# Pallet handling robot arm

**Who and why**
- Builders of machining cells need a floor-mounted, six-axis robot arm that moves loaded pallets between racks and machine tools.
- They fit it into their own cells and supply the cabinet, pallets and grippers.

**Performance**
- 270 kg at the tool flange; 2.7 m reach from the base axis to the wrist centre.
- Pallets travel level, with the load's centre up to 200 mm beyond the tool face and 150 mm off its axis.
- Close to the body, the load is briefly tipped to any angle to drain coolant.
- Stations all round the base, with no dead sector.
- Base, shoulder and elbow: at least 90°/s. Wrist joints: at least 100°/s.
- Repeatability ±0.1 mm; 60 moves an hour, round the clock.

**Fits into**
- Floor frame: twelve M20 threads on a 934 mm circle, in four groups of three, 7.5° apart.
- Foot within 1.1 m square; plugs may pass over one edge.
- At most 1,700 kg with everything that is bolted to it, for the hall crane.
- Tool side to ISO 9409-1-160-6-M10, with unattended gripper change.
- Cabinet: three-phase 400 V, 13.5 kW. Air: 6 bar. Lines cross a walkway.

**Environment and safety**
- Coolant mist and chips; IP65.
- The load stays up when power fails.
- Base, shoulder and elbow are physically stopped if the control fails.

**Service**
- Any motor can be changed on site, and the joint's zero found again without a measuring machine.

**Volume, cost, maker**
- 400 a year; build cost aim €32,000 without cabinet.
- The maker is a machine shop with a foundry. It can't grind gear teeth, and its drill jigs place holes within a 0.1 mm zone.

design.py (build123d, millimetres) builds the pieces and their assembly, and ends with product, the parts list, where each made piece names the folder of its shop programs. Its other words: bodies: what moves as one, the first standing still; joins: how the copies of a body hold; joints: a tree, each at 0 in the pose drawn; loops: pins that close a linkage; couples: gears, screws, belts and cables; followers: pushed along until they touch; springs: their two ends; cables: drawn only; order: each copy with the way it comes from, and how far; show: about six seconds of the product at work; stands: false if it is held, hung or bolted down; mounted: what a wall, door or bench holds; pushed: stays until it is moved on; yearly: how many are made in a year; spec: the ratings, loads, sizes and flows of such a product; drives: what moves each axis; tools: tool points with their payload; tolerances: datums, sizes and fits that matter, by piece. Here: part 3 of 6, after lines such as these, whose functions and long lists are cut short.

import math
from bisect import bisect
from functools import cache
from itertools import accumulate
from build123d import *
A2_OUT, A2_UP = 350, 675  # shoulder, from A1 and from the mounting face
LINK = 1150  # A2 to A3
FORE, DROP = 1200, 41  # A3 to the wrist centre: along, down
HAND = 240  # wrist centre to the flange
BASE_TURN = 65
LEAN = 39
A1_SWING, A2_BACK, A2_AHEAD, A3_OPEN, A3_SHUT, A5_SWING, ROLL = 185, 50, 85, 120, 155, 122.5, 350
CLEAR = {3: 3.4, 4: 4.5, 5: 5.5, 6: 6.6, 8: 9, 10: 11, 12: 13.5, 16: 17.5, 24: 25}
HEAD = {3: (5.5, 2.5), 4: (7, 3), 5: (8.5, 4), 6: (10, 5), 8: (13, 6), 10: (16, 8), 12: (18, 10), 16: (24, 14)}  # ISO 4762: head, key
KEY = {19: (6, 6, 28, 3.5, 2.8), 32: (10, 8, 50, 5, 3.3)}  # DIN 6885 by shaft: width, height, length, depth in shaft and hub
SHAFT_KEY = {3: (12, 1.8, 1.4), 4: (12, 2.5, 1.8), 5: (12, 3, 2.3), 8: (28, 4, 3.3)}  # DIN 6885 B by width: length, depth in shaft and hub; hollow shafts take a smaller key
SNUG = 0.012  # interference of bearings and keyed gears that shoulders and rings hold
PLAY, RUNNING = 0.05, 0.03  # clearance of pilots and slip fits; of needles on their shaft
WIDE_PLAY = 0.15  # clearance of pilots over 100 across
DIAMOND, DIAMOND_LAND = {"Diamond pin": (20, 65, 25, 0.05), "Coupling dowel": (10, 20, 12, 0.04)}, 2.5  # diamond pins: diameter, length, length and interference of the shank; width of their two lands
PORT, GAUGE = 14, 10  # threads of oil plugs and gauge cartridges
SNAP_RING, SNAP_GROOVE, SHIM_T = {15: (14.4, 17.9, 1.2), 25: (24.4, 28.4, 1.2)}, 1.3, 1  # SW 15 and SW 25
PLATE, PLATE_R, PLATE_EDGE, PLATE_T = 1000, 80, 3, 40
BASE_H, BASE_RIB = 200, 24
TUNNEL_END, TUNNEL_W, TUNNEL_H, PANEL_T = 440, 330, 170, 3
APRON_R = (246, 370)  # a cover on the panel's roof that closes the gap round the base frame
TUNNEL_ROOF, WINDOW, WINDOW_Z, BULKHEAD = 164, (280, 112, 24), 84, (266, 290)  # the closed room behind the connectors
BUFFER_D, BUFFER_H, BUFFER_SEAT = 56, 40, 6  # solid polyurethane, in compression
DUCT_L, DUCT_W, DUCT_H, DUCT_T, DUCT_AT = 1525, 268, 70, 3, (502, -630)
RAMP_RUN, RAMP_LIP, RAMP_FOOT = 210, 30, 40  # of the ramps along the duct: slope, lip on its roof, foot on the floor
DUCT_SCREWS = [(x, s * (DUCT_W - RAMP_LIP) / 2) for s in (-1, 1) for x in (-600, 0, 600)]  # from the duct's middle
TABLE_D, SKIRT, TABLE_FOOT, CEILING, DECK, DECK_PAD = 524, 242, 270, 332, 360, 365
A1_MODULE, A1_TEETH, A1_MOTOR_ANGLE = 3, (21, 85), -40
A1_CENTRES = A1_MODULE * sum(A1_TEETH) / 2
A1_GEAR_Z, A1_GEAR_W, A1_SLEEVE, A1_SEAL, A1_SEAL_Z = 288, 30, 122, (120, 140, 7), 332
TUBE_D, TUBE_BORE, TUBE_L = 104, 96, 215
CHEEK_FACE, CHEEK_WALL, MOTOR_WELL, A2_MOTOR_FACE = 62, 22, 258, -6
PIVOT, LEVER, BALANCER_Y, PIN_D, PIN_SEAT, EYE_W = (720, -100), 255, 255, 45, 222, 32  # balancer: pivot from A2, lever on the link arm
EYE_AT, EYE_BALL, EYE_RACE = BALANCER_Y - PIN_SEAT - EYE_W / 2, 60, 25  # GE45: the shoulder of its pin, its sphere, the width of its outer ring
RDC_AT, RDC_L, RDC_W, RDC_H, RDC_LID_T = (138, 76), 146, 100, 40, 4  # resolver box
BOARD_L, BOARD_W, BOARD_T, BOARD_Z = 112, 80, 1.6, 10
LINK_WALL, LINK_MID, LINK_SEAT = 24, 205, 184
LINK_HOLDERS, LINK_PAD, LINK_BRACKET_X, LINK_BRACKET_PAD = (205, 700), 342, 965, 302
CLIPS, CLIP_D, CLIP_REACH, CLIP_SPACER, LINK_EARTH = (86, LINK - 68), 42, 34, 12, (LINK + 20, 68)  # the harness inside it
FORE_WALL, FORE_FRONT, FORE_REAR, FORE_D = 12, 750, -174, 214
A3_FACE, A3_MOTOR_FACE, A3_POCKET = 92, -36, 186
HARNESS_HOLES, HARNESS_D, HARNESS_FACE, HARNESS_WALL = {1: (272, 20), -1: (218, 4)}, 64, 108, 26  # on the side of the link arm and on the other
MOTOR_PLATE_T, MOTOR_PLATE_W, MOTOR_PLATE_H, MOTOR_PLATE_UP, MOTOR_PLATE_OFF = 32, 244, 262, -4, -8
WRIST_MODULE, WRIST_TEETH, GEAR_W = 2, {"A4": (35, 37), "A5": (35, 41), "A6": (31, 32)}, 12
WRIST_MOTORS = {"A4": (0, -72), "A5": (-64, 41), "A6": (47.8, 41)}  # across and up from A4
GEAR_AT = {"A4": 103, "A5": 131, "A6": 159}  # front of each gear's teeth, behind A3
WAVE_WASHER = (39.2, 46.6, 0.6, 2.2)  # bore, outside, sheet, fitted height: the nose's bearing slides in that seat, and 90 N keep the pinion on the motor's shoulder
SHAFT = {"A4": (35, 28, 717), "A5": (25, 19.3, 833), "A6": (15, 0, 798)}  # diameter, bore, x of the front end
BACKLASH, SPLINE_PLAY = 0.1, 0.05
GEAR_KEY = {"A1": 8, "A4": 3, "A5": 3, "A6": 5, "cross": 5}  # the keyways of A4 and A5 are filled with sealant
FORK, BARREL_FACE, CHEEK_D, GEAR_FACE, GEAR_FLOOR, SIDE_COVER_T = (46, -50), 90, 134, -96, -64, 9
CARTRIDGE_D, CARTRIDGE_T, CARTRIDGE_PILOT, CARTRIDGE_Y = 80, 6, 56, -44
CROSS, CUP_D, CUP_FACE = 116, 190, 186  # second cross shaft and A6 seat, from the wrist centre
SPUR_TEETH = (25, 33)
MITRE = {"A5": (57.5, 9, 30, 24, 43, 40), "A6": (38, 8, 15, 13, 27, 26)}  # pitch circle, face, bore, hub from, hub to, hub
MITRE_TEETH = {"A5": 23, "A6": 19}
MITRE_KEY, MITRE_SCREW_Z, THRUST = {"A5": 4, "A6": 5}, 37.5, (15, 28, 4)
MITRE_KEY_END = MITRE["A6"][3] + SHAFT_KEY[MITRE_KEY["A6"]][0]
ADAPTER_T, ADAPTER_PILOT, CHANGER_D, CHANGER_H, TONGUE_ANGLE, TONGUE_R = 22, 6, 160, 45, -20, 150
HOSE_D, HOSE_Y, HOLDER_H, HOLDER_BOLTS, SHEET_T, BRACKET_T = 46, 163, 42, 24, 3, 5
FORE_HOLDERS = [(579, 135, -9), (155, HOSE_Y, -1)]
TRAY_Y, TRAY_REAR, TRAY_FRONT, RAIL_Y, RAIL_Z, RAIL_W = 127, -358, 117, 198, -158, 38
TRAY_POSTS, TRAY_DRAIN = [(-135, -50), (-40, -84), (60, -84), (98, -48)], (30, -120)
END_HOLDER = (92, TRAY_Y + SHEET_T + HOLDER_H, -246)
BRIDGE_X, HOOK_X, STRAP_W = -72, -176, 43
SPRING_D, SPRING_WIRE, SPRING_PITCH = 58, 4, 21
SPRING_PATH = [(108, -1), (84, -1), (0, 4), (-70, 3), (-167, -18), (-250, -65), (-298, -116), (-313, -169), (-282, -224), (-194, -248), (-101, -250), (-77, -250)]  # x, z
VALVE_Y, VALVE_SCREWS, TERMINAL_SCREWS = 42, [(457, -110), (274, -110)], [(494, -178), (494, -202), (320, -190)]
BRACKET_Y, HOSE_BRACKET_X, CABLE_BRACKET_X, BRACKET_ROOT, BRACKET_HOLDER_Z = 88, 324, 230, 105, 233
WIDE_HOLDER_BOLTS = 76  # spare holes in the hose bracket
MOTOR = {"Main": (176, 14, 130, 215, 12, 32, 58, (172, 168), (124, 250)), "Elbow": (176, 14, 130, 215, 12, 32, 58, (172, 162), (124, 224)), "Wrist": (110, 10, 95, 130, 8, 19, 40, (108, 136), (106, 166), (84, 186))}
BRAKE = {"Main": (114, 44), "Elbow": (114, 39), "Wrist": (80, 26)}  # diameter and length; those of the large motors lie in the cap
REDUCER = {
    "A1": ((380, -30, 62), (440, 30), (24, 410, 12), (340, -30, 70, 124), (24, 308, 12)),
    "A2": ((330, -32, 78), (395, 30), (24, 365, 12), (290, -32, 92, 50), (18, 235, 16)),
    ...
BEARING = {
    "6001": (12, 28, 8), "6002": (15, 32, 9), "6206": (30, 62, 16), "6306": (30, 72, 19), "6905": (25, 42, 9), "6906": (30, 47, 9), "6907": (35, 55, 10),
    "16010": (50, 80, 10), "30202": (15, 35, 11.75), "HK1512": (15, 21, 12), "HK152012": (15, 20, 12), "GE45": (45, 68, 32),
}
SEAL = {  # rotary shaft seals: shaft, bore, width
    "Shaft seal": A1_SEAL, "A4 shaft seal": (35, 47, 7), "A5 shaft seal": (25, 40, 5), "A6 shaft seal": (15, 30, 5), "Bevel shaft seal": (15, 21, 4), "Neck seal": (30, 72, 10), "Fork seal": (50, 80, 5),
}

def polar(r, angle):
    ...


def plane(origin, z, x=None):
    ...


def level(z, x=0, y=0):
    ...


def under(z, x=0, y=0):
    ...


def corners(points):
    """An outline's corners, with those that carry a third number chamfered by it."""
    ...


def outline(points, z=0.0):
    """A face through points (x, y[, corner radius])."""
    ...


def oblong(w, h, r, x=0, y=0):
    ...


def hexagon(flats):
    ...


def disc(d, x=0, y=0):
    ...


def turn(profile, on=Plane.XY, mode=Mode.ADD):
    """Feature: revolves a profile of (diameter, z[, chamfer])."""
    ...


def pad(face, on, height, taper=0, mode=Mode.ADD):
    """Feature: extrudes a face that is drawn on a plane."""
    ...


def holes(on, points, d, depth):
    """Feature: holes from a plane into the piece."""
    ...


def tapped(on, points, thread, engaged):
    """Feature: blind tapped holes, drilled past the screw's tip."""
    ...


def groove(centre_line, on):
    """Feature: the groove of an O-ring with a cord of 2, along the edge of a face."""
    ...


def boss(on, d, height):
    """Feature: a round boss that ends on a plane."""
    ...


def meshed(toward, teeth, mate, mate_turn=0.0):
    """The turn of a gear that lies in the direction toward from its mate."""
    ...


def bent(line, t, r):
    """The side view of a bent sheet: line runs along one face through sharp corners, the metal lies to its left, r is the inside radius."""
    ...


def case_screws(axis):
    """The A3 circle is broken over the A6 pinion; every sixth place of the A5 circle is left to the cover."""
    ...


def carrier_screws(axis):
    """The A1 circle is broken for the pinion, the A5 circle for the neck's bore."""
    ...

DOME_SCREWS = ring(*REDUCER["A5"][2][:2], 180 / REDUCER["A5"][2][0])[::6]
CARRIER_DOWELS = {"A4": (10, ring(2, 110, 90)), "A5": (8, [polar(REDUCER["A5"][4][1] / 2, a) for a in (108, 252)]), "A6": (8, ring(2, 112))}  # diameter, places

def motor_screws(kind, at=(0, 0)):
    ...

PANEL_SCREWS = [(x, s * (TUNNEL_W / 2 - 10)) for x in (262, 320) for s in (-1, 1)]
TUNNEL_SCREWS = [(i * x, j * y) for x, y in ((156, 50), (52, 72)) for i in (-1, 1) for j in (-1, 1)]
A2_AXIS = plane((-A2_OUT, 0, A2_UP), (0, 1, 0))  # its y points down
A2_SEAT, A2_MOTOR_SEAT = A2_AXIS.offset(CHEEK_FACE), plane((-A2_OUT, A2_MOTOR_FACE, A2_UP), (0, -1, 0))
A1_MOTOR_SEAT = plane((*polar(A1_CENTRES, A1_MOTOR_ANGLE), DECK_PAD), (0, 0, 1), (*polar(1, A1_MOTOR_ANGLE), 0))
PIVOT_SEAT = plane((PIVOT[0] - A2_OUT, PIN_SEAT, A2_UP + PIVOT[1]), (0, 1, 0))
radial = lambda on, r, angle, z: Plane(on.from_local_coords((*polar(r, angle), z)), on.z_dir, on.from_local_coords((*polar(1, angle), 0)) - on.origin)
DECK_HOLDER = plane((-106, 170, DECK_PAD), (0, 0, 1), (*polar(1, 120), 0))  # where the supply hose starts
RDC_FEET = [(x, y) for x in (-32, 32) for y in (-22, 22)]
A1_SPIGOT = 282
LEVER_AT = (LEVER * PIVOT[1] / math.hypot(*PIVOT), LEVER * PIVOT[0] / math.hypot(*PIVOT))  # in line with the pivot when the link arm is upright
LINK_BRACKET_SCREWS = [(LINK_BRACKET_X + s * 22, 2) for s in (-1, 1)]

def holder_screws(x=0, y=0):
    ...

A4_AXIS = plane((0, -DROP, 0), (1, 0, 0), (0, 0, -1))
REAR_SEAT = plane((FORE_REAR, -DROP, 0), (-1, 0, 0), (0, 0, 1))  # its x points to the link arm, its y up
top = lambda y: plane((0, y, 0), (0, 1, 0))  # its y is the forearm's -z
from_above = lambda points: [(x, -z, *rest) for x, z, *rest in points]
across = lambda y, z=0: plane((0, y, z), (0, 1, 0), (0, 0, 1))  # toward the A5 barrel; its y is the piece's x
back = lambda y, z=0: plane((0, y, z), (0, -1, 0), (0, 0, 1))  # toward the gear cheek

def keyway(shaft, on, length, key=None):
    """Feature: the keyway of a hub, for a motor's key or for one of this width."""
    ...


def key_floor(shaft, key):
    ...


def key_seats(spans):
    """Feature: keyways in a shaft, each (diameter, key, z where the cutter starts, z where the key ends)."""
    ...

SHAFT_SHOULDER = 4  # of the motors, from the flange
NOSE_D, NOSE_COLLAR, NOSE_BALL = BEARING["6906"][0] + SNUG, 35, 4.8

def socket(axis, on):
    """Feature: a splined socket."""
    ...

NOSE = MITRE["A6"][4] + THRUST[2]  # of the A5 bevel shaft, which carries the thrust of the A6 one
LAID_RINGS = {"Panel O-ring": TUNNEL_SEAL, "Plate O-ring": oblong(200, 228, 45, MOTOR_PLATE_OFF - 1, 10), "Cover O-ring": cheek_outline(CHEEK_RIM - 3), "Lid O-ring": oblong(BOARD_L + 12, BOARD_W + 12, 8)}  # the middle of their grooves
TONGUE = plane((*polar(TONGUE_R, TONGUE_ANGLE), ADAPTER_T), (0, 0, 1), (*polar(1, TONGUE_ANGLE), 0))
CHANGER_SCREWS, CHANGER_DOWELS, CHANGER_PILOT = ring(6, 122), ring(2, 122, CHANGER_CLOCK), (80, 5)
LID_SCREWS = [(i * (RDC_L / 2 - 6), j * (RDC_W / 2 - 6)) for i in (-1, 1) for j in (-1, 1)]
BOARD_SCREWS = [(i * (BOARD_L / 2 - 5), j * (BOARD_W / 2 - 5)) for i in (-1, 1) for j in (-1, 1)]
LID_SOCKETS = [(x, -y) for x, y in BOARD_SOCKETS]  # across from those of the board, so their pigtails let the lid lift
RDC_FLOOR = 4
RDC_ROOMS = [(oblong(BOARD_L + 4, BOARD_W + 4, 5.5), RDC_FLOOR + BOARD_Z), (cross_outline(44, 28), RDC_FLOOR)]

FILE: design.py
@cache
def make_resolver_box():
    with BuildPart() as box:
        pad(oblong(RDC_L, RDC_W, 6), Plane.XY, RDC_H)
        for room, floor in RDC_ROOMS:
            pad(room, level(floor), RDC_H, mode=Mode.SUBTRACT)
        groove(LAID_RINGS["Lid O-ring"], level(RDC_H))
        holes(level(RDC_FLOOR), RDC_FEET, CLEAR[5], RDC_FLOOR)
        tapped(level(RDC_FLOOR + BOARD_Z), BOARD_SCREWS, 3, 7)
        tapped(level(RDC_H), LID_SCREWS, 4, 8)
    return box.part


@cache
def make_resolver_lid():
    with BuildPart() as lid:
        pad(oblong(RDC_L, RDC_W, 6), Plane.XY, RDC_LID_T)
        holes(level(RDC_LID_T), LID_SCREWS, CLEAR[4], RDC_LID_T)
        holes(level(RDC_LID_T), LID_SOCKETS, 12.5, RDC_LID_T)
    return lid.part


@cache
def make_resolver_board():
    with BuildPart() as board:
        pad(oblong(BOARD_L, BOARD_W, 0), Plane.XY, BOARD_T)
        holes(level(BOARD_T), BOARD_SCREWS, 3.2, BOARD_T)
    return board.part


# ================================================================ sheet metal
def folded(line, along, lo, hi, t=SHEET_T):
    """Feature: a sheet bent about lines along "x" or "y", from lo to hi; line is its side view."""
    on = plane((lo, 0, 0), (1, 0, 0)) if along == "x" else plane((0, hi, 0), (0, -1, 0))
    pad(bent(line, t, t), on, hi - lo)


def trimmed(points):
    """Feature: cuts a sheet to its outline from above."""
    pad(outline(points), level(-200), 400, mode=Mode.INTERSECT)


PANEL_FRONT = plane((TUNNEL_END + PANEL_T, 0, 0), (1, 0, 0))  # its x runs across, its y up
MOTOR_PLUG_AT, ROUND_PLUGS, PANEL_EARTH, BRACKET_EARTH = (-62, -80), [(36, -80), (78, -80), (120, -80)], (0, -126), (0, -32)
MOTOR_PLUG_SCREWS = [(MOTOR_PLUG_AT[0] + i * 65, MOTOR_PLUG_AT[1] + j * 16) for i in (-1, 1) for j in (-1, 1)]


@cache
def make_connector_panel():
    with BuildPart() as panel:
        folded([(218, 0), (TUNNEL_END, 0), (TUNNEL_END, 4 - TUNNEL_H)], "y", -TUNNEL_W / 2, TUNNEL_W / 2)
        holes(level(PANEL_T), [(0, 0)], 504, 5)
        holes(level(PANEL_T), PANEL_SCREWS, CLEAR[8], PANEL_T)
        pad(oblong(112, 35, 3, *MOTOR_PLUG_AT), PANEL_FRONT, -PANEL_T, mode=Mode.SUBTRACT)  # for size 24B
        holes(PANEL_FRONT, [(x, y + WINDOW_Z - TUNNEL_H) for x, y in TUNNEL_SCREWS], CLEAR[6], PANEL_T)
        holes(PANEL_FRONT, MOTOR_PLUG_SCREWS, CLEAR[4], PANEL_T)
        holes(PANEL_FRONT, ROUND_PLUGS, 25.5, PANEL_T)
        holes(PANEL_FRONT, [PANEL_EARTH], CLEAR[8], PANEL_T)
    return panel.part


@cache
def make_base_apron():
    with BuildPart() as apron:
        with BuildSketch() as blank:
            Circle(APRON_R[1])
            Circle(APRON_R[0], mode=Mode.SUBTRACT)
            add(oblong(TUNNEL_END, TUNNEL_W, 0, TUNNEL_END / 2, 0), mode=Mode.INTERSECT)
            fillet([v for v in blank.vertices() if abs(v.Y) > 1], 4)
        extrude(amount=SHEET_T)
        holes(level(SHEET_T), PANEL_SCREWS, CLEAR[8], SHEET_T)
    return apron.part


@cache
def make_floor_duct():
    with BuildPart() as duct:
        half = DUCT_W / 2 - DUCT_T
        folded([(-half, 0), (-half, DUCT_H - DUCT_T), (half, DUCT_H - DUCT_T), (half, 0)], "x", 0, DUCT_L, DUCT_T)
        holes(level(DUCT_H), [(x + DUCT_L / 2, y) for x, y in DUCT_SCREWS], CLEAR[6], DUCT_T)
    return duct.part


@cache
def make_floor_ramp():
    """Its lip lies on the duct's roof, and screw anchors hold its foot to the floor."""
    side, foot = DUCT_W / 2, DUCT_W / 2 + RAMP_RUN
    with BuildPart() as ramp:
        folded([(side - RAMP_LIP, DUCT_H), (side, DUCT_H), (foot, 0), (foot + RAMP_FOOT, 0)], "x", -DUCT_L / 2, DUCT_L / 2, DUCT_T)
        holes(level(DUCT_H + DUCT_T), DUCT_SCREWS[3:], CLEAR[6], DUCT_T)
        holes(level(DUCT_T), [(x, foot + RAMP_FOOT / 2) for x in (-700, -350, 0, 350, 700)], CLEAR[8], DUCT_T)
    return ramp.part


# The hose guide's pieces lie on the tray's underside: x forward, y away from the link arm, z up.
RAIL_UP, RAIL_FOOT = RAIL_Y - TRAY_Y, 72
rail_pair = lambda x: [(x, -RAIL_Z + s * 9) for s in (-1, 1)]
strap_pair = lambda x: [(x + s * 11, -RAIL_Z) for s in (-1, 1)]
TRAY_WALL = plane((TRAY_REAR, 0, 0), (1, 0, 0))
WALL_SCREWS = [(y, 46) for _, y in rail_pair(0)]


@cache
def make_guide_tray():
    with BuildPart() as tray:
        folded([(TRAY_REAR - SHEET_T, RAIL_UP - 5), (TRAY_REAR - SHEET_T, 0), (TRAY_FRONT, 0)], "y", -60, 280)
        trimmed([(TRAY_FRONT, -36, 6), (-136, -36, 8), (-150, -50, 8), (-400, -50), (-400, 181), (-335, 181, 60), (-104, 215, 400), (72, 207, 8), (72, 272, 6), (TRAY_FRONT, 272, 6)])
        holes(level(SHEET_T), from_above([*TRAY_POSTS, TRAY_DRAIN]) + holder_screws(END_HOLDER[0], -END_HOLDER[2]), CLEAR[8], SHEET_T)
        holes(level(SHEET_T), rail_pair(RAIL_FOOT + 26), CLEAR[6], SHEET_T)
        holes(TRAY_WALL, WALL_SCREWS, CLEAR[6], SHEET_T)
    return tray.part


@cache
def make_guide_rail():
    with BuildPart() as rail:
        folded([(TRAY_REAR - SHEET_T, 34), (TRAY_REAR - SHEET_T, RAIL_UP), (RAIL_FOOT, RAIL_UP), (RAIL_FOOT, SHEET_T), (RAIL_FOOT + 40, SHEET_T)], "y", -RAIL_Z - RAIL_W / 2, -RAIL_Z + RAIL_W / 2)
        holes(level(2 * SHEET_T), rail_pair(RAIL_FOOT + 26), CLEAR[6], SHEET_T)
        holes(level(RAIL_UP + SHEET_T), strap_pair(BRIDGE_X) + strap_pair(HOOK_X), CLEAR[6], SHEET_T)
        holes(TRAY_WALL, WALL_SCREWS, CLEAR[6], 2 * SHEET_T)
    return rail.part


@cache
def make_strap(reach):
    """Bridge and hook: they start on the rail and turn down outside the hose."""
    with BuildPart() as strap:
        folded([(-RAIL_W / 2, 0), (reach, 0), (reach, -38)], "x", -STRAP_W / 2, STRAP_W / 2)
        holes(level(SHEET_T), [(x, 0) for x, _ in strap_pair(0)], CLEAR[6], SHEET_T)
    return strap.part


BRIDGE_REACH, HOOK_REACH = 219, 138


@cache
def make_valve_cover():
    with BuildPart() as cover:
        folded([(90, 0), (301, 0), (301, -70)], "x", 140, 580)
        trimmed([(565, 126, 5), (525, 101, 20), (229, 101, 6), (222, 122, 6), (179, 122, 6), (150, 288), (150, 320), (474, 320), (474, 288), (527, 229, 30)])
        pad(oblong(256, 15, 4, 320, 137), level(-1), 5, mode=Mode.SUBTRACT)
        holes(level(SHEET_T), from_above(VALVE_SCREWS), CLEAR[8], SHEET_T)
        holes(level(SHEET_T), from_above(TERMINAL_SCREWS), CLEAR[5], SHEET_T)
    return cover.part


@cache
def make_hose_bracket():
    reach = BRACKET_HOLDER_Z - BRACKET_ROOT
    with BuildPart() as bracket:
        pad(outline([(-26, 14, 5), (26, 14, 5), (42, 18 - reach, 4), (49, 18 - reach, 2), (49, -18 - reach, 4), (-49, -18 - reach, 4), (-49, 18 - reach, 2), (-42, 18 - reach, 4)]), Plane.XY, BRACKET_T)
        holes(level(BRACKET_T), [(s * 12, y) for s in (-1, 1) for y in (0, -reach)], CLEAR[8], BRACKET_T)
        holes(level(BRACKET_T), [(s * WIDE_HOLDER_BOLTS / 2, -reach) for s in (-1, 1)], CLEAR[6], BRACKET_T)
    return bracket.part


@cache
def make_cable_bracket():
    with BuildPart() as bracket:
        pad(outline([(-23, 14, 5), (23, 14, 5), (30, -47, 5), (-30, -47, 5)]), Plane.XY, SHEET_T)
        holes(level(SHEET_T), [(-12, 0), (12, 0), BRACKET_EARTH], CLEAR[8], SHEET_T)
    return bracket.part


@cache
def make_harness_bracket():
    with BuildPart() as bracket:
        folded([(-16, 0), (26, 0), (26, 76)], "x", -40, 40)
        holes(level(SHEET_T), [(x - LINK_BRACKET_X, y) for x, y in LINK_BRACKET_SCREWS], CLEAR[8], SHEET_T)
    return bracket.part


# ================================================================ bought: fasteners and bearings
@cache
def cap_screw(d, length):
    head, key = HEAD[d]
    with BuildPart() as screw:
        turn([(0, -length), (d, -length, 0.5), (d, 0), (head, 0), (head, d, d / 12), (0, d)])
        pad(hexagon(key), level(d), -0.55 * d, mode=Mode.SUBTRACT)
    return screw.part


@cache
def button_screw(d, length):
    head, high, key = {5: (9.5, 2.75, 3), 6: (10.5, 3.3, 4), 8: (14, 4.4, 5)}[d]
    with BuildPart() as screw:
        turn([(0, -length), (d, -length, 0.5), (d, 0), (head, 0), (head, 0.2 * high), (0.8 * head, 0.65 * high), (0.5 * head, high), (0, high)])
        pad(hexagon(key), level(high), -0.6 * high, mode=Mode.SUBTRACT)
    return screw.part


@cache
def hex_bolt(d, length):
    flats, high = {8: (13, 5.3), 24: (36, 15)}[d]
    with BuildPart() as bolt:
        pad(hexagon(flats), Plane.XY, high)
        turn([(0, -length), (d, -length, 0.6), (d, 0), (0, 0)])
    return bolt.part


@cache
def set_screw(d, length):
    with BuildPart() as screw:
        turn([(0, -length), (d, -length, 0.6), (d, 0), (0, 0)])
        pad(hexagon(d / 2), Plane.XY, -0.4 * length, mode=Mode.SUBTRACT)
    return screw.part


@cache
def nut(d):
    """Those up to M8 have a nylon insert."""
    flats, high, whole = {4: (7, 3.2, 5), 6: (10, 5.2, 7), 8: (13, 6.8, 9.2), 12: (16, 3, 3), 25: (30, 4, 4)}[d]
    with BuildPart() as piece:
        pad(hexagon(flats), Plane.XY, high)
        if whole > high:
            turn([(0, high), (0.94 * flats, high), (0.8 * flats, whole), (0, whole)])
        holes(level(whole), [(0, 0)], d, whole)
    return piece.part


@cache
def parallel_key(width):
    with BuildPart() as key:
        pad(oblong(width, width, 0, width / 2, 0), Plane.XY, SHAFT_KEY[width][0])
    return key.part


@cache
def o_ring(bore, cord):
    with BuildPart() as seal:
        Torus((bore + cord) / 2, cord / 2)
    return seal.part


@cache
def laid_ring(name):
    """An O-ring with a cord of 2, as it lies in its groove."""
    line = LAID_RINGS[name].outer_wire()
    with BuildPart() as seal:
        sweep(Face(Wire.make_circle(1, Plane(line @ 0, z_dir=line % 0))), line)
    return seal.part


@cache
def sleeve(bore, d, high):
    """A washer, dowel or bearing ring."""
    with BuildPart() as piece:
        edge = min(0.5, (d - bore) / 12)
        turn([(across, z, *([edge] if across else [])) for across, z in ((bore, 0), (d, 0), (d, high), (bore, high))])
    return piece.part


@cache
def diamond_pin(name):
    """It only clocks a piece: its x axis points along the line to the round pin or pilot, and it leaves that way free."""
    d, length, pressed, tight = DIAMOND[name]
    land = (DIAMOND_LAND / 2, math.sqrt(d**2 - DIAMOND_LAND**2) / 2)
    relief = [(0.4 * d, 0), land, (land[0], d), (d, d), (d, -d), (land[0], -d), (land[0], -land[1])]
    with BuildPart() as pin:
        turn([(0, 0), (d + tight, 0, 0.5), (d + tight, pressed), (d, pressed), (d, length, 0.5), (0, length)])
        for side in (-1, 1):
            pad(outline([(side * x, y) for x, y in relief]), level(pressed), length, mode=Mode.SUBTRACT)
    return pin.part


@cache
def circlip(bore, d, high):
    with BuildPart() as clip:
        turn([(bore, 0), (d, 0), (d, high), (bore, high)])
        pad(outline([(0, 0), polar(d, -14), polar(d, 14)]), Plane.XY, high, mode=Mode.SUBTRACT)
    return clip.part


@cache
def e_clip():
    with BuildPart() as clip:
        turn([(3.2, 0), (7, 0), (7, 0.6), (3.2, 0.6)])
        pad(outline([(0, 0), polar(7, -24), (7, 0), polar(7, 24)]), Plane.XY, 0.6, mode=Mode.SUBTRACT)
    return clip.part


@cache
def make_wave_washer():
    bore, d, t, high = WAVE_WASHER
    wave = lambda across: Edge.make_spline([(*polar(across / 2, a), (high - t) / 2 * (1 + math.cos(math.radians(3 * a)))) for a in range(0, 360, 10)], periodic=True)
    with BuildPart() as washer:
        extrude(Face.make_surface_from_curves(wave(bore), wave(d)), t, dir=(0, 0, 1))
    return washer.part


def race(name, outer):
    bore, d, high = BEARING[name]
    split = bore + 0.32 * (d - bore)
    return sleeve(split + 0.06, d, high) if outer else sleeve(bore, split, high)


@cache
def pinion_race(outer):
    """A ring of the 6906, whose balls pass the wave washer's thrust on to the pinion."""
    bore, d, high = BEARING["6906"]
    with BuildPart() as piece:
        add(race("6906", outer))
        with Locations((0, 0, high / 2)):
            Torus((bore + d) / 4, NOSE_BALL / 2 + RUNNING * outer, mode=Mode.SUBTRACT if outer else Mode.ADD)
    return piece.part


@cache
def make_oil_plug():
    with BuildPart() as plug:
        turn([(0, -10), (PORT, -10, 0.9), (PORT, 0, 0.9), (0, 0)])
        pad(hexagon(7), Plane.XY, -5, mode=Mode.SUBTRACT)
    return plug.part


@cache
def make_shaft_seal(name):
    """Its lip looks toward z = 0, the oil."""
    shaft, d, high = SEAL[name]
    k = min(1, (d - shaft) / 20, high / 7)  # small seals have a smaller section
    with BuildPart() as seal:
        turn([(shaft - 0.6 * k, 2 * k), (shaft + 3 * k, 0), (shaft + 6 * k, 0), (shaft + 6 * k, high - 2 * k), (d - 4 * k, high - 2 * k), (d - 4 * k, 0), (d + 0.3, 0), (d + 0.3, high, 0.8 * k), (shaft + 2 * k, high)])
    return seal.part


@cache
def make_buffer():
    with BuildPart() as buffer:  # its screw bears on the steel plate that is cast into its foot
        turn([(CLEAR[8], 0), (BUFFER_D, 0), (BUFFER_D, BUFFER_H, 3), (14, BUFFER_H), (14, BUFFER_SEAT), (CLEAR[8], BUFFER_SEAT)])
    return buffer.part


# ================================================================ bought: servo motors. z = 0 on the flange, the shaft points to +z, the plugs to +x
def octagon(width, diagonal):
    cut = max((width / 2 * math.sqrt(2) - diagonal) * math.sqrt(2), width / 8)
    return Face(Wire.make_polygon(corners([(i * width / 2, j * width / 2, cut) for i, j in ((-1, -1), (1, -1), (1, 1), (-1, 1))])))


def motor_rooms(kind):
    """Diameter, front and rear of the rooms for stator, brake and resolver."""
    t, (width, end), (cap, _), (d, length) = MOTOR[kind][1], MOTOR[kind][7], MOTOR[kind][-1], BRAKE[kind]
    return (width - 20, -t - 4, 8 - end), (d, -end, -end - length), (cap / 2 + 10, -end - length - 6, -end - length - 20)


def motor_plug(kind, power):
    """Where a motor's power or resolver lead leaves it, and the way that it goes."""
    (w, z), side = MOTOR[kind][-1], 1 if power else -1
    return ((72, side * 17, -132), (0, 0, 1)) if kind == "Wrist" else ((w / 2 + 40, side * 22, 28 - z), (1, 0, 0))


@cache
def make_motor_case(kind):
    flange, t, pilot, circle, thread, shaft, _, *parts = MOTOR[kind]
    with BuildPart() as case:
        pad(oblong(flange, flange, flange / 11), Plane.XY, -t)
        turn([(0, 0), (pilot - PLAY, 0), (pilot - PLAY, 3.5, 0.5), (0, 3.5)])
        for width, end in parts:
            pad(octagon(width, circle / 2 - HEAD[thread][0] / 2 - 1.5), level(-t), t - end)
        chamfer(case.faces().sort_by(Axis.Z)[0].edges(), 3)
        if kind == "Wrist":  # flutes of the extruded body
            (width, end), *_ = parts
            for angle in (90, 180, 270):
                for y in (-18, 0, 18):
                    pad(oblong(4, 4, 0, width / 2, y).rotate(Axis.Z, angle), level(-t - 4), t + 10 - end, mode=Mode.SUBTRACT)
        else:  # a screw in each side of the cap
            *_, (_, start), (width, _) = parts
            for on in (radial(Plane.XY, width / 2 + 2, angle, -start - 25) for angle in (90, 270)):
                boss(on, 10, 3)
                pad(hexagon(3), on, -2.5, mode=Mode.SUBTRACT)
        for power, d in ((True, 28), (False, 20)):
            (x, y, z), way = motor_plug(kind, power)
            if kind == "Wrist":
                turn([(0, -36), (d, -36, 3), (d, 0, 2), (0, 0)], plane((x, y, z), way))
                turn([(0, -24), (d - 4, -24), (d - 4, 0), (0, 0)], plane((x, y, z - 20), (1, 0, 0)))
            else:
                turn([(0, -42), (d + 6, -42), (d + 6, -30), (d, -30), (d, 0, 2), (0, 0)], plane((x, y, z), way))
        for d, front, rear in motor_rooms(kind):
            pad(disc(d), level(front), rear - front, mode=Mode.SUBTRACT)
        holes(level(4), [(0, 0)], shaft + 8 + PLAY, 8 - motor_rooms(kind)[2][1])
        holes(Plane.XY, motor_screws(kind), CLEAR[thread], t)
    return case.part


@cache
def make_motor_rotor(kind):
    shaft, length = MOTOR[kind][5:7]
    (d, front, rear), _, (_, _, last) = motor_rooms(kind)
    width, high, long, sunk, _ = KEY[shaft]
    with BuildPart() as rotor:
        turn([(0, last + 1), (shaft + 8, last + 1), (shaft + 8, rear + 0.1), (0.6 * d, rear + 0.1), (0.6 * d, front - 0.1), (shaft + 8, front - 0.1), (shaft + 8, SHAFT_SHOULDER), (shaft - 0.02, SHAFT_SHOULDER), (shaft - 0.02, length, 1), (0, length)])
        pad(oblong(long, width - 0.02, width / 2 - 0.1), plane((shaft / 2 - sunk, 0, length - 2 - long / 2), (1, 0, 0), (0, 0, 1)), high)  # its key
    return rotor.part


@cache
def make_motor_inside(kind, k):
    """The stator, the brake or the resolver."""
    d, front, rear = motor_rooms(kind)[k]
    bore = 0.6 * d + 1.2 if k == 0 else MOTOR[kind][5] + 8.6
    with BuildPart() as piece:
        turn([(bore, rear, 2), (d, rear, 2), (d, front, 2), (bore, front, 2)])
    return piece.part


# ================================================================ bought: cycloidal reducers, mitre sets, balancer
INPUT_BEARING = (2, 8)  # start and width
CARRIER_WALL = 6
END_CAP_H, END_CAP_SUNK = 4, 1  # the A6 carrier is bored through, so an anvil backs the input while its gear is pressed on; then this cap shuts it
A4_ROLLERS = (110, 150, 25)  # taper roller bearings 32922, back to back


def reducer_rings(axis):
    """Bore, outside, start and width of the two main bearings and the lip seal."""
    (d, z0, z1), _, _, (inner, *_), _ = REDUCER[axis]
    wide = round((z1 - z0) / 6)
    outer = inner + min(d - inner - 10, 28)
    seal = z0 if axis == "A5" else z1 - 7
    bore, outer, wide = (A4_ROLLERS[0] + PLAY, *A4_ROLLERS[1:]) if axis == "A4" else (inner + PLAY, outer, wide)
    return [(bore, outer, z, wide) for z in (z0 + 9, z1 - 9 - wide)] + [(inner + PLAY, inner + 14, seal, 7)]


@cache
def make_reducer_case(axis):
    (d, z0, z1), (flange, t), (_, _, thread), (inner, *_), _ = REDUCER[axis]
    with BuildPart() as case:
        turn([(inner + 1, z0), (d - WIDE_PLAY, z0, 1), (d - WIDE_PLAY, 0), (flange, 0, 1), (flange, t, 1), (d, t), (d, z1, 1), (inner + 1, z1)])
        for _, outer, z, wide in reducer_rings(axis):
            pad(disc(outer), level(z), wide, mode=Mode.SUBTRACT)
        holes(level(t), case_screws(axis), CLEAR[thread], t)
        if axis == "A5":
            tapped(level(t), DOME_SCREWS, 6, 10)
    return case.part


@cache
def make_reducer_carrier(axis):
    *_, (d, z0, z1, bore), (_, _, thread) = REDUCER[axis]
    with BuildPart() as carrier:
        closed = [(0, z1), (0, z1 - CARRIER_WALL), (bore, z1 - CARRIER_WALL)] if axis in ("A2", "A3") else [(bore, z1, 0.5) if axis == "A6" else (bore, z1)]  # keeps the oil in
        turn([(bore, z0), (d - PLAY, z0, 1), (d - PLAY, z1, 1), *closed])
        for inside, outside, z, wide in reducer_rings(axis)[:2] * (axis == "A4"):
            turn([(inside - 2 * PLAY, z), (outside, z), (outside, z + wide), (inside - 2 * PLAY, z + wide)], mode=Mode.SUBTRACT)
        pad(disc(bore + 8), level(INPUT_BEARING[0]), INPUT_BEARING[1], mode=Mode.SUBTRACT)
        if axis == "A1":
            turn([(A1_SPIGOT - 16, z1), (A1_SPIGOT - PLAY, z1), (A1_SPIGOT - PLAY, z1 + 6, 1), (A1_SPIGOT - 16, z1 + 6)])
        if axis == "A5":
            turn([(46, z0 - 6), (64 - PLAY, z0 - 6, 1), (64 - PLAY, z0), (46, z0)])
            pad(disc(46), level(z0), 6, mode=Mode.SUBTRACT)
        if axis in CARRIER_DOWELS:
            size, points = CARRIER_DOWELS[axis]
            holes(level(z0 + 9 if axis == "A5" else z1), points, size, 13)
        if axis in ("A1", "A5"):
            holes(level(z1), carrier_screws(axis), CLEAR[thread], z1 - z0)
        else:
            tapped(level(z1), carrier_screws(axis), thread, 1.8 * thread)
    return carrier.part


@cache
def make_sealing_cap():
    """z = 0 on its closed face; its hollow looks toward the oil."""
    d = REDUCER["A6"][3][3]
    with BuildPart() as cap:
        turn([(0, 0), (d + 0.3, 0, 0.3), (d + 0.3, -END_CAP_H, 0.6), (d - 3, -END_CAP_H), (d - 3, -1.5), (0, -1.5)])
    return cap.part


@cache
def make_reducer_input(axis):
    _, first, last, bore = REDUCER[axis][3]
    bore, last = bore - 2 * PLAY, last - CARRIER_WALL - 2
    with BuildPart() as shaft:
        if axis == "A1":
            seat, end = A1_GEAR_Z - BASE_H, A1_SEAL_Z + A1_SEAL[2] + 2 - BASE_H
            turn([(TUBE_D + 2, -28), (bore, -28), (bore, seat - 16), (134, seat - 16), (134, seat), (A1_SLEEVE, seat), (A1_SLEEVE, seat + A1_GEAR_W + 1), (A1_SEAL[0], seat + A1_GEAR_W + 3), (A1_SEAL[0], end, 1), (TUBE_D + 2, end)])
            pad(oblong(7, GEAR_KEY[axis] - 0.02, 0, key_floor(A1_SLEEVE, GEAR_KEY[axis]) + 3.5, 0), level(seat + 1), SHAFT_KEY[GEAR_KEY[axis]][0])  # its key
        elif axis in ("A2", "A3"):  # a socket for the motor's shaft
            start = SHAFT_SHOULDER + (A2_MOTOR_FACE - CHEEK_FACE if axis == "A2" else A3_MOTOR_FACE - A3_FACE)
            turn([(32, start, 1), (44, start), (44, start + 60), (bore, start + 64), (bore, last), (0, last), (0, start + 56), (32, start + 56)])
            keyway(32, level(start), 56)
        elif axis == "A4":
            turn([(SHAFT[axis][1], first), (bore, first), (bore, last), (SHAFT[axis][1], last)])
            socket(axis, under(first))
        else:  # a stub for the mitre gear, with keyway and groove
            apex, (_, _, stub, near, far, _) = (-BARREL_FACE if axis == "A5" else CROSS - CUP_FACE), MITRE[axis]
            (root, wide, end), seat = (28.6, 1.6, near - 4) if axis == "A5" else (SNAP_RING[15][0], SNAP_GROOVE, near - 3), stub + SNUG
            stub_points = [(0, end), (seat, end, 0.5), (seat, near - wide), (root, near - wide), (root, near), (seat, near), (seat, far + SHIM_T), (bore, far + SHIM_T)]
            turn([*((d, apex + z, *edge) for d, z, *edge in stub_points), (bore, last), (0, last)])
            key_seats([(stub, MITRE_KEY[axis], *((apex + NOSE, apex + far) if axis == "A5" else (apex + end, apex + MITRE_KEY_END)))])
        z, wide = INPUT_BEARING
        turn([(bore - 2, z + PLAY), (bore + 8, z + PLAY), (bore + 8, z + wide - PLAY), (bore - 2, z + wide - PLAY)])
    return shaft.part


MITRE_SCREW = plane((0, MITRE["A5"][5] / 2, MITRE_SCREW_Z), (0, 1, 0))


@cache
def make_mitre_gear(axis):
    """One of a lapped pair, a tooth on +x. Its teeth run to the apex, the origin, and its thrust is always away from there."""
    (d, face, bore, near, far, hub), teeth = MITRE[axis], MITRE_TEETH[axis]
    module, cone, slant = d / teeth, d / math.sqrt(2), 1 / math.sqrt(2)
    heel = lambda up, scale=1: (scale * (d + 2 * up * module * slant), scale * (d / 2 - up * module * slant))  # diameter and z, so many modules over the pitch cone
    base, toe = cone * math.cos(math.radians(20)), 1 - face / cone
    involute = lambda q: math.tan(a := math.acos(min(1, base / q))) - a
    flank = [polar(q, math.degrees((math.pi * module / 2 + BACKLASH) / (2 * cone) - involute(cone) + involute(q))) for q in (cone + k * module for k in (-1.25, -0.6, 0, 0.6, 1.2))]
    space = lambda scale: Face(Wire.make_polygon([Vector(d / 2 + (x - cone) * slant, side * y, d / 2 - (x - cone) * slant) * scale for side in (-1, 1) for x, y in flank[::side]]))
    with BuildPart() as gear:
        turn([(bore, near), (bore + 6, near), heel(-1.4, toe), heel(1, toe), heel(1), heel(-2), (hub, heel(-2)[1]), (hub, far), (bore, far)])
        cutter = Solid.make_loft([space(scale).outer_wire() for scale in (toe - 0.02, 1.05)], ruled=True)
        add([cutter.rotate(Axis.Z, 360 * (k + 0.5) / teeth) for k in range(teeth)], mode=Mode.SUBTRACT)
        keyway(bore, Plane.XY, far, MITRE_KEY[axis])
        if axis == "A5":
            holes(MITRE_SCREW, [(0, 0)], 4, 8)
    return gear.part


def balancer_length(back):
    """Between its eyes, with the link arm leaning back so far."""
    return math.sqrt(PIVOT[0] ** 2 + PIVOT[1] ** 2 + LEVER**2 - 2 * math.hypot(*PIVOT) * LEVER * math.cos(math.radians(back)))


# With 1.2 l of gas at 175 bar it pulls 20 kN upright and 28 kN level: 6.8 kN m, which leaves the A2 drive 4.0 kN m empty and 5.8 loaded.
PISTON_D, ROD_D, BORE_FROM, PISTON_L, CYLINDER_L = 50, 32, 60, 20, 396
STROKE = (balancer_length(0) - 2, balancer_length(A2_AHEAD + 5))  # it outlasts the A2 buffer
ACCUMULATORS = [(104, 0), (0, 104)]


def eye():
    """Feature: an eye for a spherical plain bearing."""
    turn([(BEARING["GE45"][1], -EYE_W / 2), (92, -EYE_W / 2, 2), (92, EYE_W / 2, 2), (BEARING["GE45"][1], EYE_W / 2)], plane((0, 0, 0), (0, 1, 0)))


@cache
def make_eye_bearing():
    """The outer ring, whose PTFE lining slides on the ball."""
    with BuildPart() as outer:
        Cylinder(BEARING["GE45"][1] / 2, EYE_RACE)
        Sphere((EYE_BALL + PLAY) / 2, mode=Mode.SUBTRACT)
    return outer.part


@cache
def make_eye_ball():
    with BuildPart() as ball:
        Sphere(EYE_BALL / 2)
        Cylinder(EYE_BALL, EYE_W, mode=Mode.INTERSECT)
        holes(level(EYE_W / 2), [(0, 0)], PIN_D, EYE_W)
    return ball.part


@cache
def make_balancer_cylinder():
    with BuildPart() as cylinder:
        eye()
        pad(oblong(60, EYE_W - 4, 4), level(37), 16)
        turn([(0, 52), (72, 52, 6), (72, CYLINDER_L - 46), (0, CYLINDER_L - 46)])
        pad(outline([(-44, -44, 20), (128, -30, 16), (128, 30, 16), (44, 44, 20), (30, 128, 16), (-30, 128, 16)]), level(CYLINDER_L - 46), 46)  # manifold and gland
        turn([(0, 0), (20, 0), (20, 14), (50, 14), (50, 38, 3), (0, 38)], plane((80, -36, CYLINDER_L - 23), (0, -1, 0)).offset(-4))  # pressure gauge
        end = BORE_FROM + PISTON_L + STROKE[1] - STROKE[0]
        turn([(0, BORE_FROM), (PISTON_D, BORE_FROM), (PISTON_D, end), (ROD_D + PLAY, end), (ROD_D + PLAY, CYLINDER_L), (0, CYLINDER_L)], mode=Mode.SUBTRACT)
        holes(under(CYLINDER_L - 46), [(x, -y) for x, y in ACCUMULATORS], 20, 18)
    return cylinder.part

@cache
def make_accumulator():
    with BuildPart() as shell:
        turn([(0, 14), (20, 14, 1), (20, 0), (40, 0), (40, -10), (114, -10, 26), (114, -138, 26), (22, -138), (22, -154, 2), (0, -154)])
        turn([(0, -18), (100, -18, 22), (100, -130, 22), (0, -130)], mode=Mode.SUBTRACT)
        holes(level(14), [(0, 0)], 10, 34)
    return shell.part


@cache
def make_balancer_rod():
    """z = 0 at its eye."""
    rear = BORE_FROM - STROKE[0]
    with BuildPart() as rod:
        eye()
        turn([(0, rear), (PISTON_D - PLAY, rear), (PISTON_D - PLAY, rear + PISTON_L), (ROD_D, rear + PISTON_L), (ROD_D, -49), (26, -49), (26, -38), (0, -38)])
    return rod.part


@cache
def make_rod_bellows():
    with BuildPart() as bellows:
        turn([(ROD_D, -74), *((40 if k % 2 == 0 else 54, -74 + 3 * k) for k in range(9)), (ROD_D, -50)])
    return bellows.part


# ================================================================ bought: dress pack, connectors, tool coupling
HOLDER_EAR, HOLDER_W, SLEEVE_D, SLEEVE_L = 46, 26, 62, 80
HOSE_AXIS = plane((0, 0, HOLDER_H), (1, 0, 0))


def holder_half(side):
    pad(disc(94), HOSE_AXIS.offset(-HOLDER_W / 2), HOLDER_W)
    pad(oblong(HOLDER_W - 6, 2 * HOLDER_EAR + 18, 9), level(HOLDER_H - 14), 28)
    if side < 0:
        pad(oblong(HOLDER_W, 66, 0), Plane.XY, 20)
    pad(disc(SLEEVE_D), HOSE_AXIS.offset(-20), 40, mode=Mode.SUBTRACT)
    pad(oblong(60, 140, 0), level(HOLDER_H), side * HOLDER_H + 10 * (side > 0), mode=Mode.INTERSECT)


@cache
def make_holder_saddle():
    with BuildPart() as saddle:
        holder_half(-1)
        holes(level(20), holder_screws(), 14, 17)
        holes(level(3), holder_screws(), CLEAR[8], 3)
        holes(level(HOLDER_H), [(0, s * HOLDER_EAR) for s in (-1, 1)], 6, 14)
    return saddle.part


@cache
def make_holder_cap():
    with BuildPart() as cap:
        holder_half(1)
        holes(level(HOLDER_H + 40), [(0, s * HOLDER_EAR) for s in (-1, 1)], 11, 26)
        holes(level(HOLDER_H + 14), [(0, s * HOLDER_EAR) for s in (-1, 1)], CLEAR[6], 14)
    return cap.part


@cache
def make_holder_sleeve(bore):
    half = [(SLEEVE_D, HOLDER_W / 2), (70, HOLDER_W / 2), (70, 20, 1.5), (56, 20), (56, 33), (64, 33), (64, SLEEVE_L / 2, 1), (54, SLEEVE_L / 2, 0.5), (54, 35), (bore, 35)]
    with BuildPart() as piece:
        turn([*half, *((d, -z, *c) for d, z, *c in half[::-1])], HOSE_AXIS)
    return piece.part


@cache
def spring_axis():
    p = [Vector(x, HOSE_Y, z) for x, z in SPRING_PATH]
    return Wire([Edge.make_line(*p[:2]), Edge.make_spline(p[1:-1], [Vector(-1, 0, 0), Vector(1, 0, 0)]), Edge.make_line(*p[-2:])])


@cache
def make_hose_spring():
    axis, up = spring_axis(), Vector(0, 1, 0)
    turns, points = round(axis.length / SPRING_PITCH), []
    for k in range(8 * turns + 1):
        at, way, (c, s) = axis.position_at(k / 8 / turns), axis.tangent_at(k / 8 / turns), polar(SPRING_D / 2, 45 * k)
        points.append(at + up * c + way.cross(up) * s)
    coil = Edge.make_spline(points)
    turns_of = [coil.trim(k / turns, (k + 1) / turns) for k in range(turns)]
    return Solid.sweep(Face(Wire.make_circle(SPRING_WIRE / 2, Plane(coil @ 0, z_dir=coil % 0))), Wire(turns_of), is_frenet=True)


@cache
def make_spring_seat():
    with BuildPart() as seat:
        turn([(HOSE_D + 2, -26), (54.2, -26, 1.5), (54.2, 0), (64, 0), (64, 4), (54.04, 4), (54.04, 8.5, 0.5), (HOSE_D + 2, 8.5)])
    return seat.part


CLAMP_W, CLAMP_SCREW = 18, plane((34, 7, 9), (0, 1, 0))


@cache
def make_spring_clamp():
    """The spring's rear seat, which a screw draws into the hose's corrugations."""
    with BuildPart() as clamp:
        turn([(HOSE_D, -26), (54.2, -26, 1.5), (54.2, 0), (64, 0), (64, CLAMP_W, 1), (HOSE_D, CLAMP_W)])
        pad(oblong(16, 16, 2, 32, -1), Plane.XY, CLAMP_W)
        pad(oblong(30, 2, 0, 30, 0), level(-26), CLAMP_W + 26, mode=Mode.SUBTRACT)
        pad(disc(10), CLAMP_SCREW, 20, mode=Mode.SUBTRACT)
        holes(CLAMP_SCREW, [(0, 0)], 5, 20)
        holes(CLAMP_SCREW, [(0, 0)], CLEAR[5], 7)
    return clamp.part


TERMINAL_AT, FITTING_L = (405, 176), 12
SUPPLY = {1: 12, -1: 8}  # the air hose and the bus cable, by the side on which they run
VALVE_PORTS = {(1, "in"): 168, (-1, "in"): 148, (1, "out"): 192, (-1, "out"): 212}


@cache
def make_valve_terminal():
    with BuildPart() as terminal:
        pad(oblong(200, 96, 4, *TERMINAL_AT), Plane.XY, -28)
        for k in range(8):
            pad(oblong(19, 88, 2, TERMINAL_AT[0] + 22 * (k - 3.5), TERMINAL_AT[1]), level(-28), -38)
        for (side, _), y in VALVE_PORTS.items():  # push-in fittings and M12 plugs
            boss(plane((TERMINAL_AT[0] - 100 - FITTING_L, y, -14), (-1, 0, 0)), SUPPLY[side] + 5, FITTING_L + 1)
        tapped(Plane.XY, from_above(TERMINAL_SCREWS), 5, 9)
    return terminal.part


# Where the cables lie in the A1 tube and in the harness, from their middles
POWER_D, SIGNAL_D = {"A1": 13, "A2": 13, "A3": 13, "A4": 10, "A5": 10, "A6": 10}, 6
IN_TUBE = {**{a: polar(30, 60 * k) for k, a in enumerate(POWER_D)}, "earth": (14, 0), "data": (-14, 0), 1: (0, 9), -1: (0, -9)}
STRAND = {("A3", 1): (0, 13), ("A4", 1): (12, 1), ("A5", 1): (0, -11), ("A6", 1): (-12, 1), ("A3", 0): (11, 12), ("A4", 0): (11, -10), ("A5", 0): (-11, -10), ("A6", 0): (-11, 12)}
HARNESS_OFF, SUPPLY_OFF = -7, (20, 8)  # in the forearm's holes


@cache
def make_tube_grommet():
    with BuildPart() as grommet:
        turn([(0, -20), (TUBE_BORE + 0.6, -20, 2), (TUBE_BORE + 0.6, 0), (106, 0), (106, 4, 1), (0, 4)])
        for name, at in IN_TUBE.items():
            holes(level(4), [at], {**POWER_D, **SUPPLY}.get(name, SIGNAL_D), 24)
    return grommet.part


@cache
def make_harness_grommet(side):
    """Seen from outside, the two are mirror images."""
    with BuildPart() as grommet:
        turn([(0, -HARNESS_WALL), (HARNESS_D + 0.6, -HARNESS_WALL, 2), (HARNESS_D + 0.6, 0), (HARNESS_D + 8, 0), (HARNESS_D + 8, 3, 1), (0, 3)])
        for (axis, power), (u, v) in STRAND.items():
            holes(level(3), [(HARNESS_OFF + u, -side * v)], POWER_D[axis] if power else SIGNAL_D, HARNESS_WALL + 3)
        for way, d in SUPPLY.items():
            holes(level(3), [(SUPPLY_OFF[0], side * way * SUPPLY_OFF[1])], d, HARNESS_WALL + 3)
    return grommet.part


CLIP_AXIS = plane((-10, -CLIP_REACH, CLIP_D / 2 + 3), (1, 0, 0))


@cache
def make_harness_clip():
    with BuildPart() as clip:
        pad(disc(CLIP_D + 6), CLIP_AXIS, 20)
        pad(oblong(20, CLIP_REACH + 10, 4, 0, 5 - CLIP_REACH / 2), Plane.XY, 2)
        pad(disc(CLIP_D), CLIP_AXIS, 20, mode=Mode.SUBTRACT)
        holes(level(2), [(0, 0)], 8.4, 2)
    return clip.part


BARREL_END, BARREL_Z = 27, 3.4


@cache
def make_ring_terminal():
    with BuildPart() as terminal:
        pad(disc(15), Plane.XY, 1)
        pad(oblong(16, 4.8, 0, 8, 0), Plane.XY, 1)
        pad(disc(2 * BARREL_Z - 0.1), plane((13.5, 0, BARREL_Z), (1, 0, 0)), BARREL_END - 13.5)
        holes(level(1), [(0, 0)], 8.4, 1)
    return terminal.part


@cache
def make_motor_connector():
    with BuildPart() as plug:
        pad(oblong(140, 43, 3), Plane.XY, 5)
        pad(oblong(120, 43, 5), level(5), 24)
        pad(oblong(117, 43, 8), level(29), 46, taper=3)
        turn([(0, 75), (38, 75), (38, 84), (34, 84), (34, 88), (44, 88), (44, 112, 4), (0, 112)])
        pad(oblong(108, 33, 3), Plane.XY, -12)
        holes(level(5), [(x - MOTOR_PLUG_AT[0], y - MOTOR_PLUG_AT[1]) for x, y in MOTOR_PLUG_SCREWS], CLEAR[4], 5)
    return plug.part


@cache
def make_round_connector():
    with BuildPart() as plug:
        turn([(0, -14), (25, -14, 1), (25, 0), (32, 0), (32, 5), (24, 5), (24, 12), (29, 12, 1), (29, 32, 1), (22, 32), (22, 52, 3), (0, 52)])
    return plug.part


SOCKET_BACK, SOCKET_NOSE, SOCKET_NUT, PLUG_L = 7, 16, 3, 36


@cache
def make_lid_socket():
    """z = 0 on the lid's underside."""
    with BuildPart() as socket:
        pad(hexagon(17), Plane.XY, -3)
        turn([(0, -SOCKET_BACK), (12, -SOCKET_BACK), (12, SOCKET_NOSE, 0.5), (0, SOCKET_NOSE)])
    return socket.part


@cache
def make_lead_plug():
    """z = 0 on the socket's nose."""
    with BuildPart() as plug:
        turn([(12, -7), (15, -7, 0.5), (15, 5, 0.5), (13, 5), (13, 24), (9, PLUG_L), (0, PLUG_L), (0, 0), (12, 0)])
    return plug.part


MODULE_SEATS = [Plane((*polar(72, a), CHANGER_H / 2), (*polar(1, a + 90), 0), (*polar(1, a), 0)) for a in (60, -90)]
MODULE_SCREWS = [(-24, 0), (24, 0)]


@cache
def make_tool_coupling():
    with BuildPart() as coupling:
        turn([(0, -CHANGER_PILOT[1]), (CHANGER_PILOT[0] - PLAY, -CHANGER_PILOT[1], 1), (CHANGER_PILOT[0] - PLAY, 0), (CHANGER_D, 0, 1), (CHANGER_D, CHANGER_H, 2), (72, CHANGER_H), (72, CHANGER_H + 12), (64, CHANGER_H + 16), (72, CHANGER_H + 20), (72, CHANGER_H + 30, 5), (0, CHANGER_H + 30)])
        for on in MODULE_SEATS:
            pad(oblong(100, 60, 0), on, 20, mode=Mode.SUBTRACT)
            tapped(on, MODULE_SCREWS, 6, 10)
        holes(level(CHANGER_H), CHANGER_SCREWS, 17.5, 14)
        holes(level(CHANGER_H), CHANGER_SCREWS, CLEAR[10], CHANGER_H)
        holes(level(9), CHANGER_DOWELS, 10 + PLAY, 9)
    return coupling.part


@cache
def make_coupling_module():
    with BuildPart() as module:
        pad(oblong(66, CHANGER_H - 4, 2), Plane.XY, 26)
        pad(oblong(120, CHANGER_H - 4, 4), level(26), 36)
        holes(level(62), MODULE_SCREWS, 11, 42)
        holes(level(20), MODULE_SCREWS, CLEAR[6], 20)
    return module.part


# ================================================================ where each copy stands
def at(frame, on=Plane.XY, points=((0, 0),), z=0.0, spin=0.0):
    """Places on a plane of a link."""
    return [frame * on.location * Location((x, y, z), (0, 0, spin)) for x, y in points]


def one(*args, **kwargs):
    return at(*args, **kwargs)[0]


def flipped(on):
    return Plane(on.origin, on.x_dir, -on.z_dir)


def mitred(frame, mate, axis):
    """The turn of a frame at which its mitre gear meshes with that of mate."""
    phase = lambda a, b: math.degrees(math.atan2(b.z_dir.dot(a.y_dir), b.z_dir.dot(a.x_dir)))
    step = 360 / MITRE_TEETH[axis]
    return (phase(Plane(frame), Plane(mate)) + phase(Plane(mate), Plane(frame)) - step / 2) % step


def directions(p):
    steps = [(b - a).normalized() for a, b in zip(p, p[1:])]
    return [steps[0], *((a + b).normalized() for a, b in zip(steps, steps[1:])), steps[-1]]


def carried(p, side):
    """A direction across a bundle, carried back from the last of its points without twisting it."""
    out = []
    for way in directions(p)[::-1]:
        side = (side - way * side.dot(way)).normalized()
        out.insert(0, side)
    return out


# From the bulkhead the cables lie in one loose turn on the base plate before they rise through the tube: 1.2 m take the twist of A1.
TWIST_LOOP = [Vector(p) for p in ((BULKHEAD[1] + 16, 0, WINDOW_Z), (BULKHEAD[1] + 4, 0, WINDOW_Z), (BULKHEAD[0] - 8, 0, WINDOW_Z), (BULKHEAD[0] - 20, 0, WINDOW_Z), (*polar(165, -16), 70),
                                  *((*polar(135, angle), 46) for angle in (-55, -95, -135, -175, -215)), (*polar(126, -255), 46), (*polar(98, -292), 50), (*polar(46, -322), 76), (*polar(8, -340), 125), (0, 0, 168), (0, 0, 190))]
TWIST_SIDES = carried(TWIST_LOOP, Vector(1, 0, 0))
WORLD = Location()
BASE = Location((0, 0, PLATE_T), (0, 0, -BASE_TURN))
COLUMN = Location((0, 0, PLATE_T))
SHOULDER = Vector(-A2_OUT, 0, PLATE_T + A2_UP)
LEANING = Vector(math.sin(math.radians(LEAN)), 0, math.cos(math.radians(LEAN)))
ELBOW = SHOULDER + LEANING * LINK
CENTRE = ELBOW + Vector(-FORE, 0, -DROP)  # of the wrist
LINK_ARM = Plane(SHOULDER, LEANING, (0, 1, 0)).location
FOREARM = Plane(ELBOW, (-1, 0, 0), (0, 1, 0)).location
WRIST = Plane(CENTRE, (0, 0, 1), (1, 0, 0)).location
SWING = Plane(CENTRE, (1, 0, 0), (0, 0, -1)).location
TOOL = one(SWING, level(HAND))
GUIDE, VALVES, RDC, PANEL = one(FOREARM, top(TRAY_Y)), one(FOREARM, top(VALVE_Y)), one(COLUMN, level(DECK_PAD, *RDC_AT)), one(BASE, level(TUNNEL_H))
GEAR_CASE = FOREARM * REAR_SEAT.offset(FORE_REAR).location  # z: behind A3, along A4
PIN_SEATS = [one(COLUMN, PIVOT_SEAT), one(LINK_ARM, level(PIN_SEAT, *LEVER_AT))]
EYES = [seat.position + Vector(0, BALANCER_Y - PIN_SEAT, 0) for seat in PIN_SEATS]
PULL = (EYES[1] - EYES[0]).normalized()
CYLINDER, ROD = (Plane(p, Vector(0, 1, 0).cross(PULL), PULL).location for p in EYES)

REDUCER_AT = {
    "A1": BASE * level(BASE_H).location, "A2": one(COLUMN, A2_SEAT), "A3": one(FOREARM, level(A3_FACE)), "A4": one(FOREARM, A4_AXIS.offset(FORE_FRONT)),
    "A5": one(WRIST, across(BARREL_FACE)), "A6": one(SWING, level(CUP_FACE)),
}
CASE_AT = {**REDUCER_AT, "A5": one(SWING, across(BARREL_FACE))}
CARRIER_AT = {**REDUCER_AT, "A1": one(COLUMN, level(BASE_H), spin=A1_MOTOR_ANGLE), "A2": one(LINK_ARM, level(CHEEK_FACE)), "A3": one(LINK_ARM, level(A3_FACE, LINK)), "A4": one(WRIST, under(FORE - FORE_FRONT))}
motor_plate_seat = lambda axis, spin: one(GEAR_CASE, under(MOTOR_PLATE_T - FORE_REAR, *WRIST_MOTORS[axis]), spin=spin)
MOTOR_AT = {
    "A1": one(COLUMN, flipped(A1_MOTOR_SEAT), spin=180), "A2": one(COLUMN, A2_AXIS, z=A2_MOTOR_FACE), "A3": one(FOREARM, level(A3_MOTOR_FACE)),
    "A4": motor_plate_seat("A4", 180), "A5": motor_plate_seat("A5", -90), "A6": motor_plate_seat("A6", -90),
}
MOTOR_OF = {"A1": "Main", "A2": "Main", "A3": "Elbow", "A4": "Wrist", "A5": "Wrist", "A6": "Wrist"}
toward = lambda axis: math.degrees(math.atan2(*WRIST_MOTORS[axis][::-1]))
ROTOR_AT = {**MOTOR_AT, "A1": one(COLUMN, under(DECK_PAD, *polar(A1_CENTRES, A1_MOTOR_ANGLE)), spin=-meshed(A1_MOTOR_ANGLE, *A1_TEETH)), **{a: motor_plate_seat(a, -meshed(toward(a), *WRIST_TEETH[a])) for a in WRIST_MOTORS}}
SHAFT_AT = {axis: one(GEAR_CASE, level(-SHAFT[axis][-1])) for axis in SHAFT}
ALONG_A4 = one(GEAR_CASE, level(-FORE))  # the wrist centre, turned as the shafts are
CARTRIDGES = [one(SWING, back(CARTRIDGE_Y, z)) for z in (0, CROSS)]
IDLER = one(SWING, back(GEAR_FLOOR, CROSS / 2))
UPPER_TURN = mitred(CARTRIDGES[0], ALONG_A4, "A6")
IDLER_TURN = meshed(0, *SPUR_TEETH[::-1], UPPER_TURN)
CROSS_SHAFTS = [one(CARTRIDGES[0], spin=UPPER_TURN), one(CARTRIDGES[1], spin=meshed(0, *SPUR_TEETH, IDLER_TURN))]
INPUT_AT = {
    **REDUCER_AT, "A1": one(COLUMN, z=BASE_H), "A4": one(SHAFT_AT["A4"], under(SHAFT["A4"][-1] - FORE_FRONT)),
    **{a: one(REDUCER_AT[a], spin=mitred(REDUCER_AT[a], mate, a)) for a, mate in (("A5", ALONG_A4), ("A6", CROSS_SHAFTS[1]))},
}
MITRE_AT = {"A5": [ALONG_A4, one(INPUT_AT["A5"], z=-BARREL_FACE)], "A6": [ALONG_A4, *(one(shaft, z=CARTRIDGE_Y) for shaft in CROSS_SHAFTS), one(INPUT_AT["A6"], z=CROSS - CUP_FACE)]}
key_at = lambda frame, shaft, key, z: one(frame, points=[(key_floor(shaft, key), 0)], z=z)
gear_key = lambda a: key_at(GEAR_CASE, SHAFT[a][0], GEAR_KEY[a], GEAR_AT[a])
SIDE_COVER, DOME, MOTOR_PLATE = one(SWING, back(GEAR_FACE)), one(CASE_AT["A5"], z=REDUCER["A5"][1][1]), one(FOREARM, REAR_SEAT)
COUPLING = one(TOOL, level(ADAPTER_T))
HOSE_BRACKET = one(FOREARM, top(BRACKET_Y), [(HOSE_BRACKET_X, -BRACKET_ROOT)])
CABLE_BRACKET = one(FOREARM, top(BRACKET_Y), [(CABLE_BRACKET_X, -BRACKET_ROOT)])
EARTH_STUDS = [one(PANEL, PANEL_FRONT, [PANEL_EARTH]), one(CABLE_BRACKET, points=[BRACKET_EARTH], z=SHEET_T, spin=-90)]
TERMINALS = [EARTH_STUDS[0], one(EARTH_STUDS[0], under(-PANEL_T), spin=180), EARTH_STUDS[1], one(EARTH_STUDS[1], under(-SHEET_T)), one(LINK_ARM, level(LINK_SEAT), [LINK_EARTH], spin=180)]
HOLDERS = [
    *at(LINK_ARM, level(LINK_PAD), [(x, 0) for x in LINK_HOLDERS]),
    *(one(FOREARM, top(y - HOLDER_H), [(x, -z)]) for x, y, z in FORE_HOLDERS),
    one(TOOL, TONGUE),
    one(GUIDE, level(SHEET_T), [(END_HOLDER[0], -END_HOLDER[2])]),
    one(COLUMN, DECK_HOLDER),
    one(HOSE_BRACKET, under(0), [(0, BRACKET_HOLDER_Z - BRACKET_ROOT)], spin=90),
]
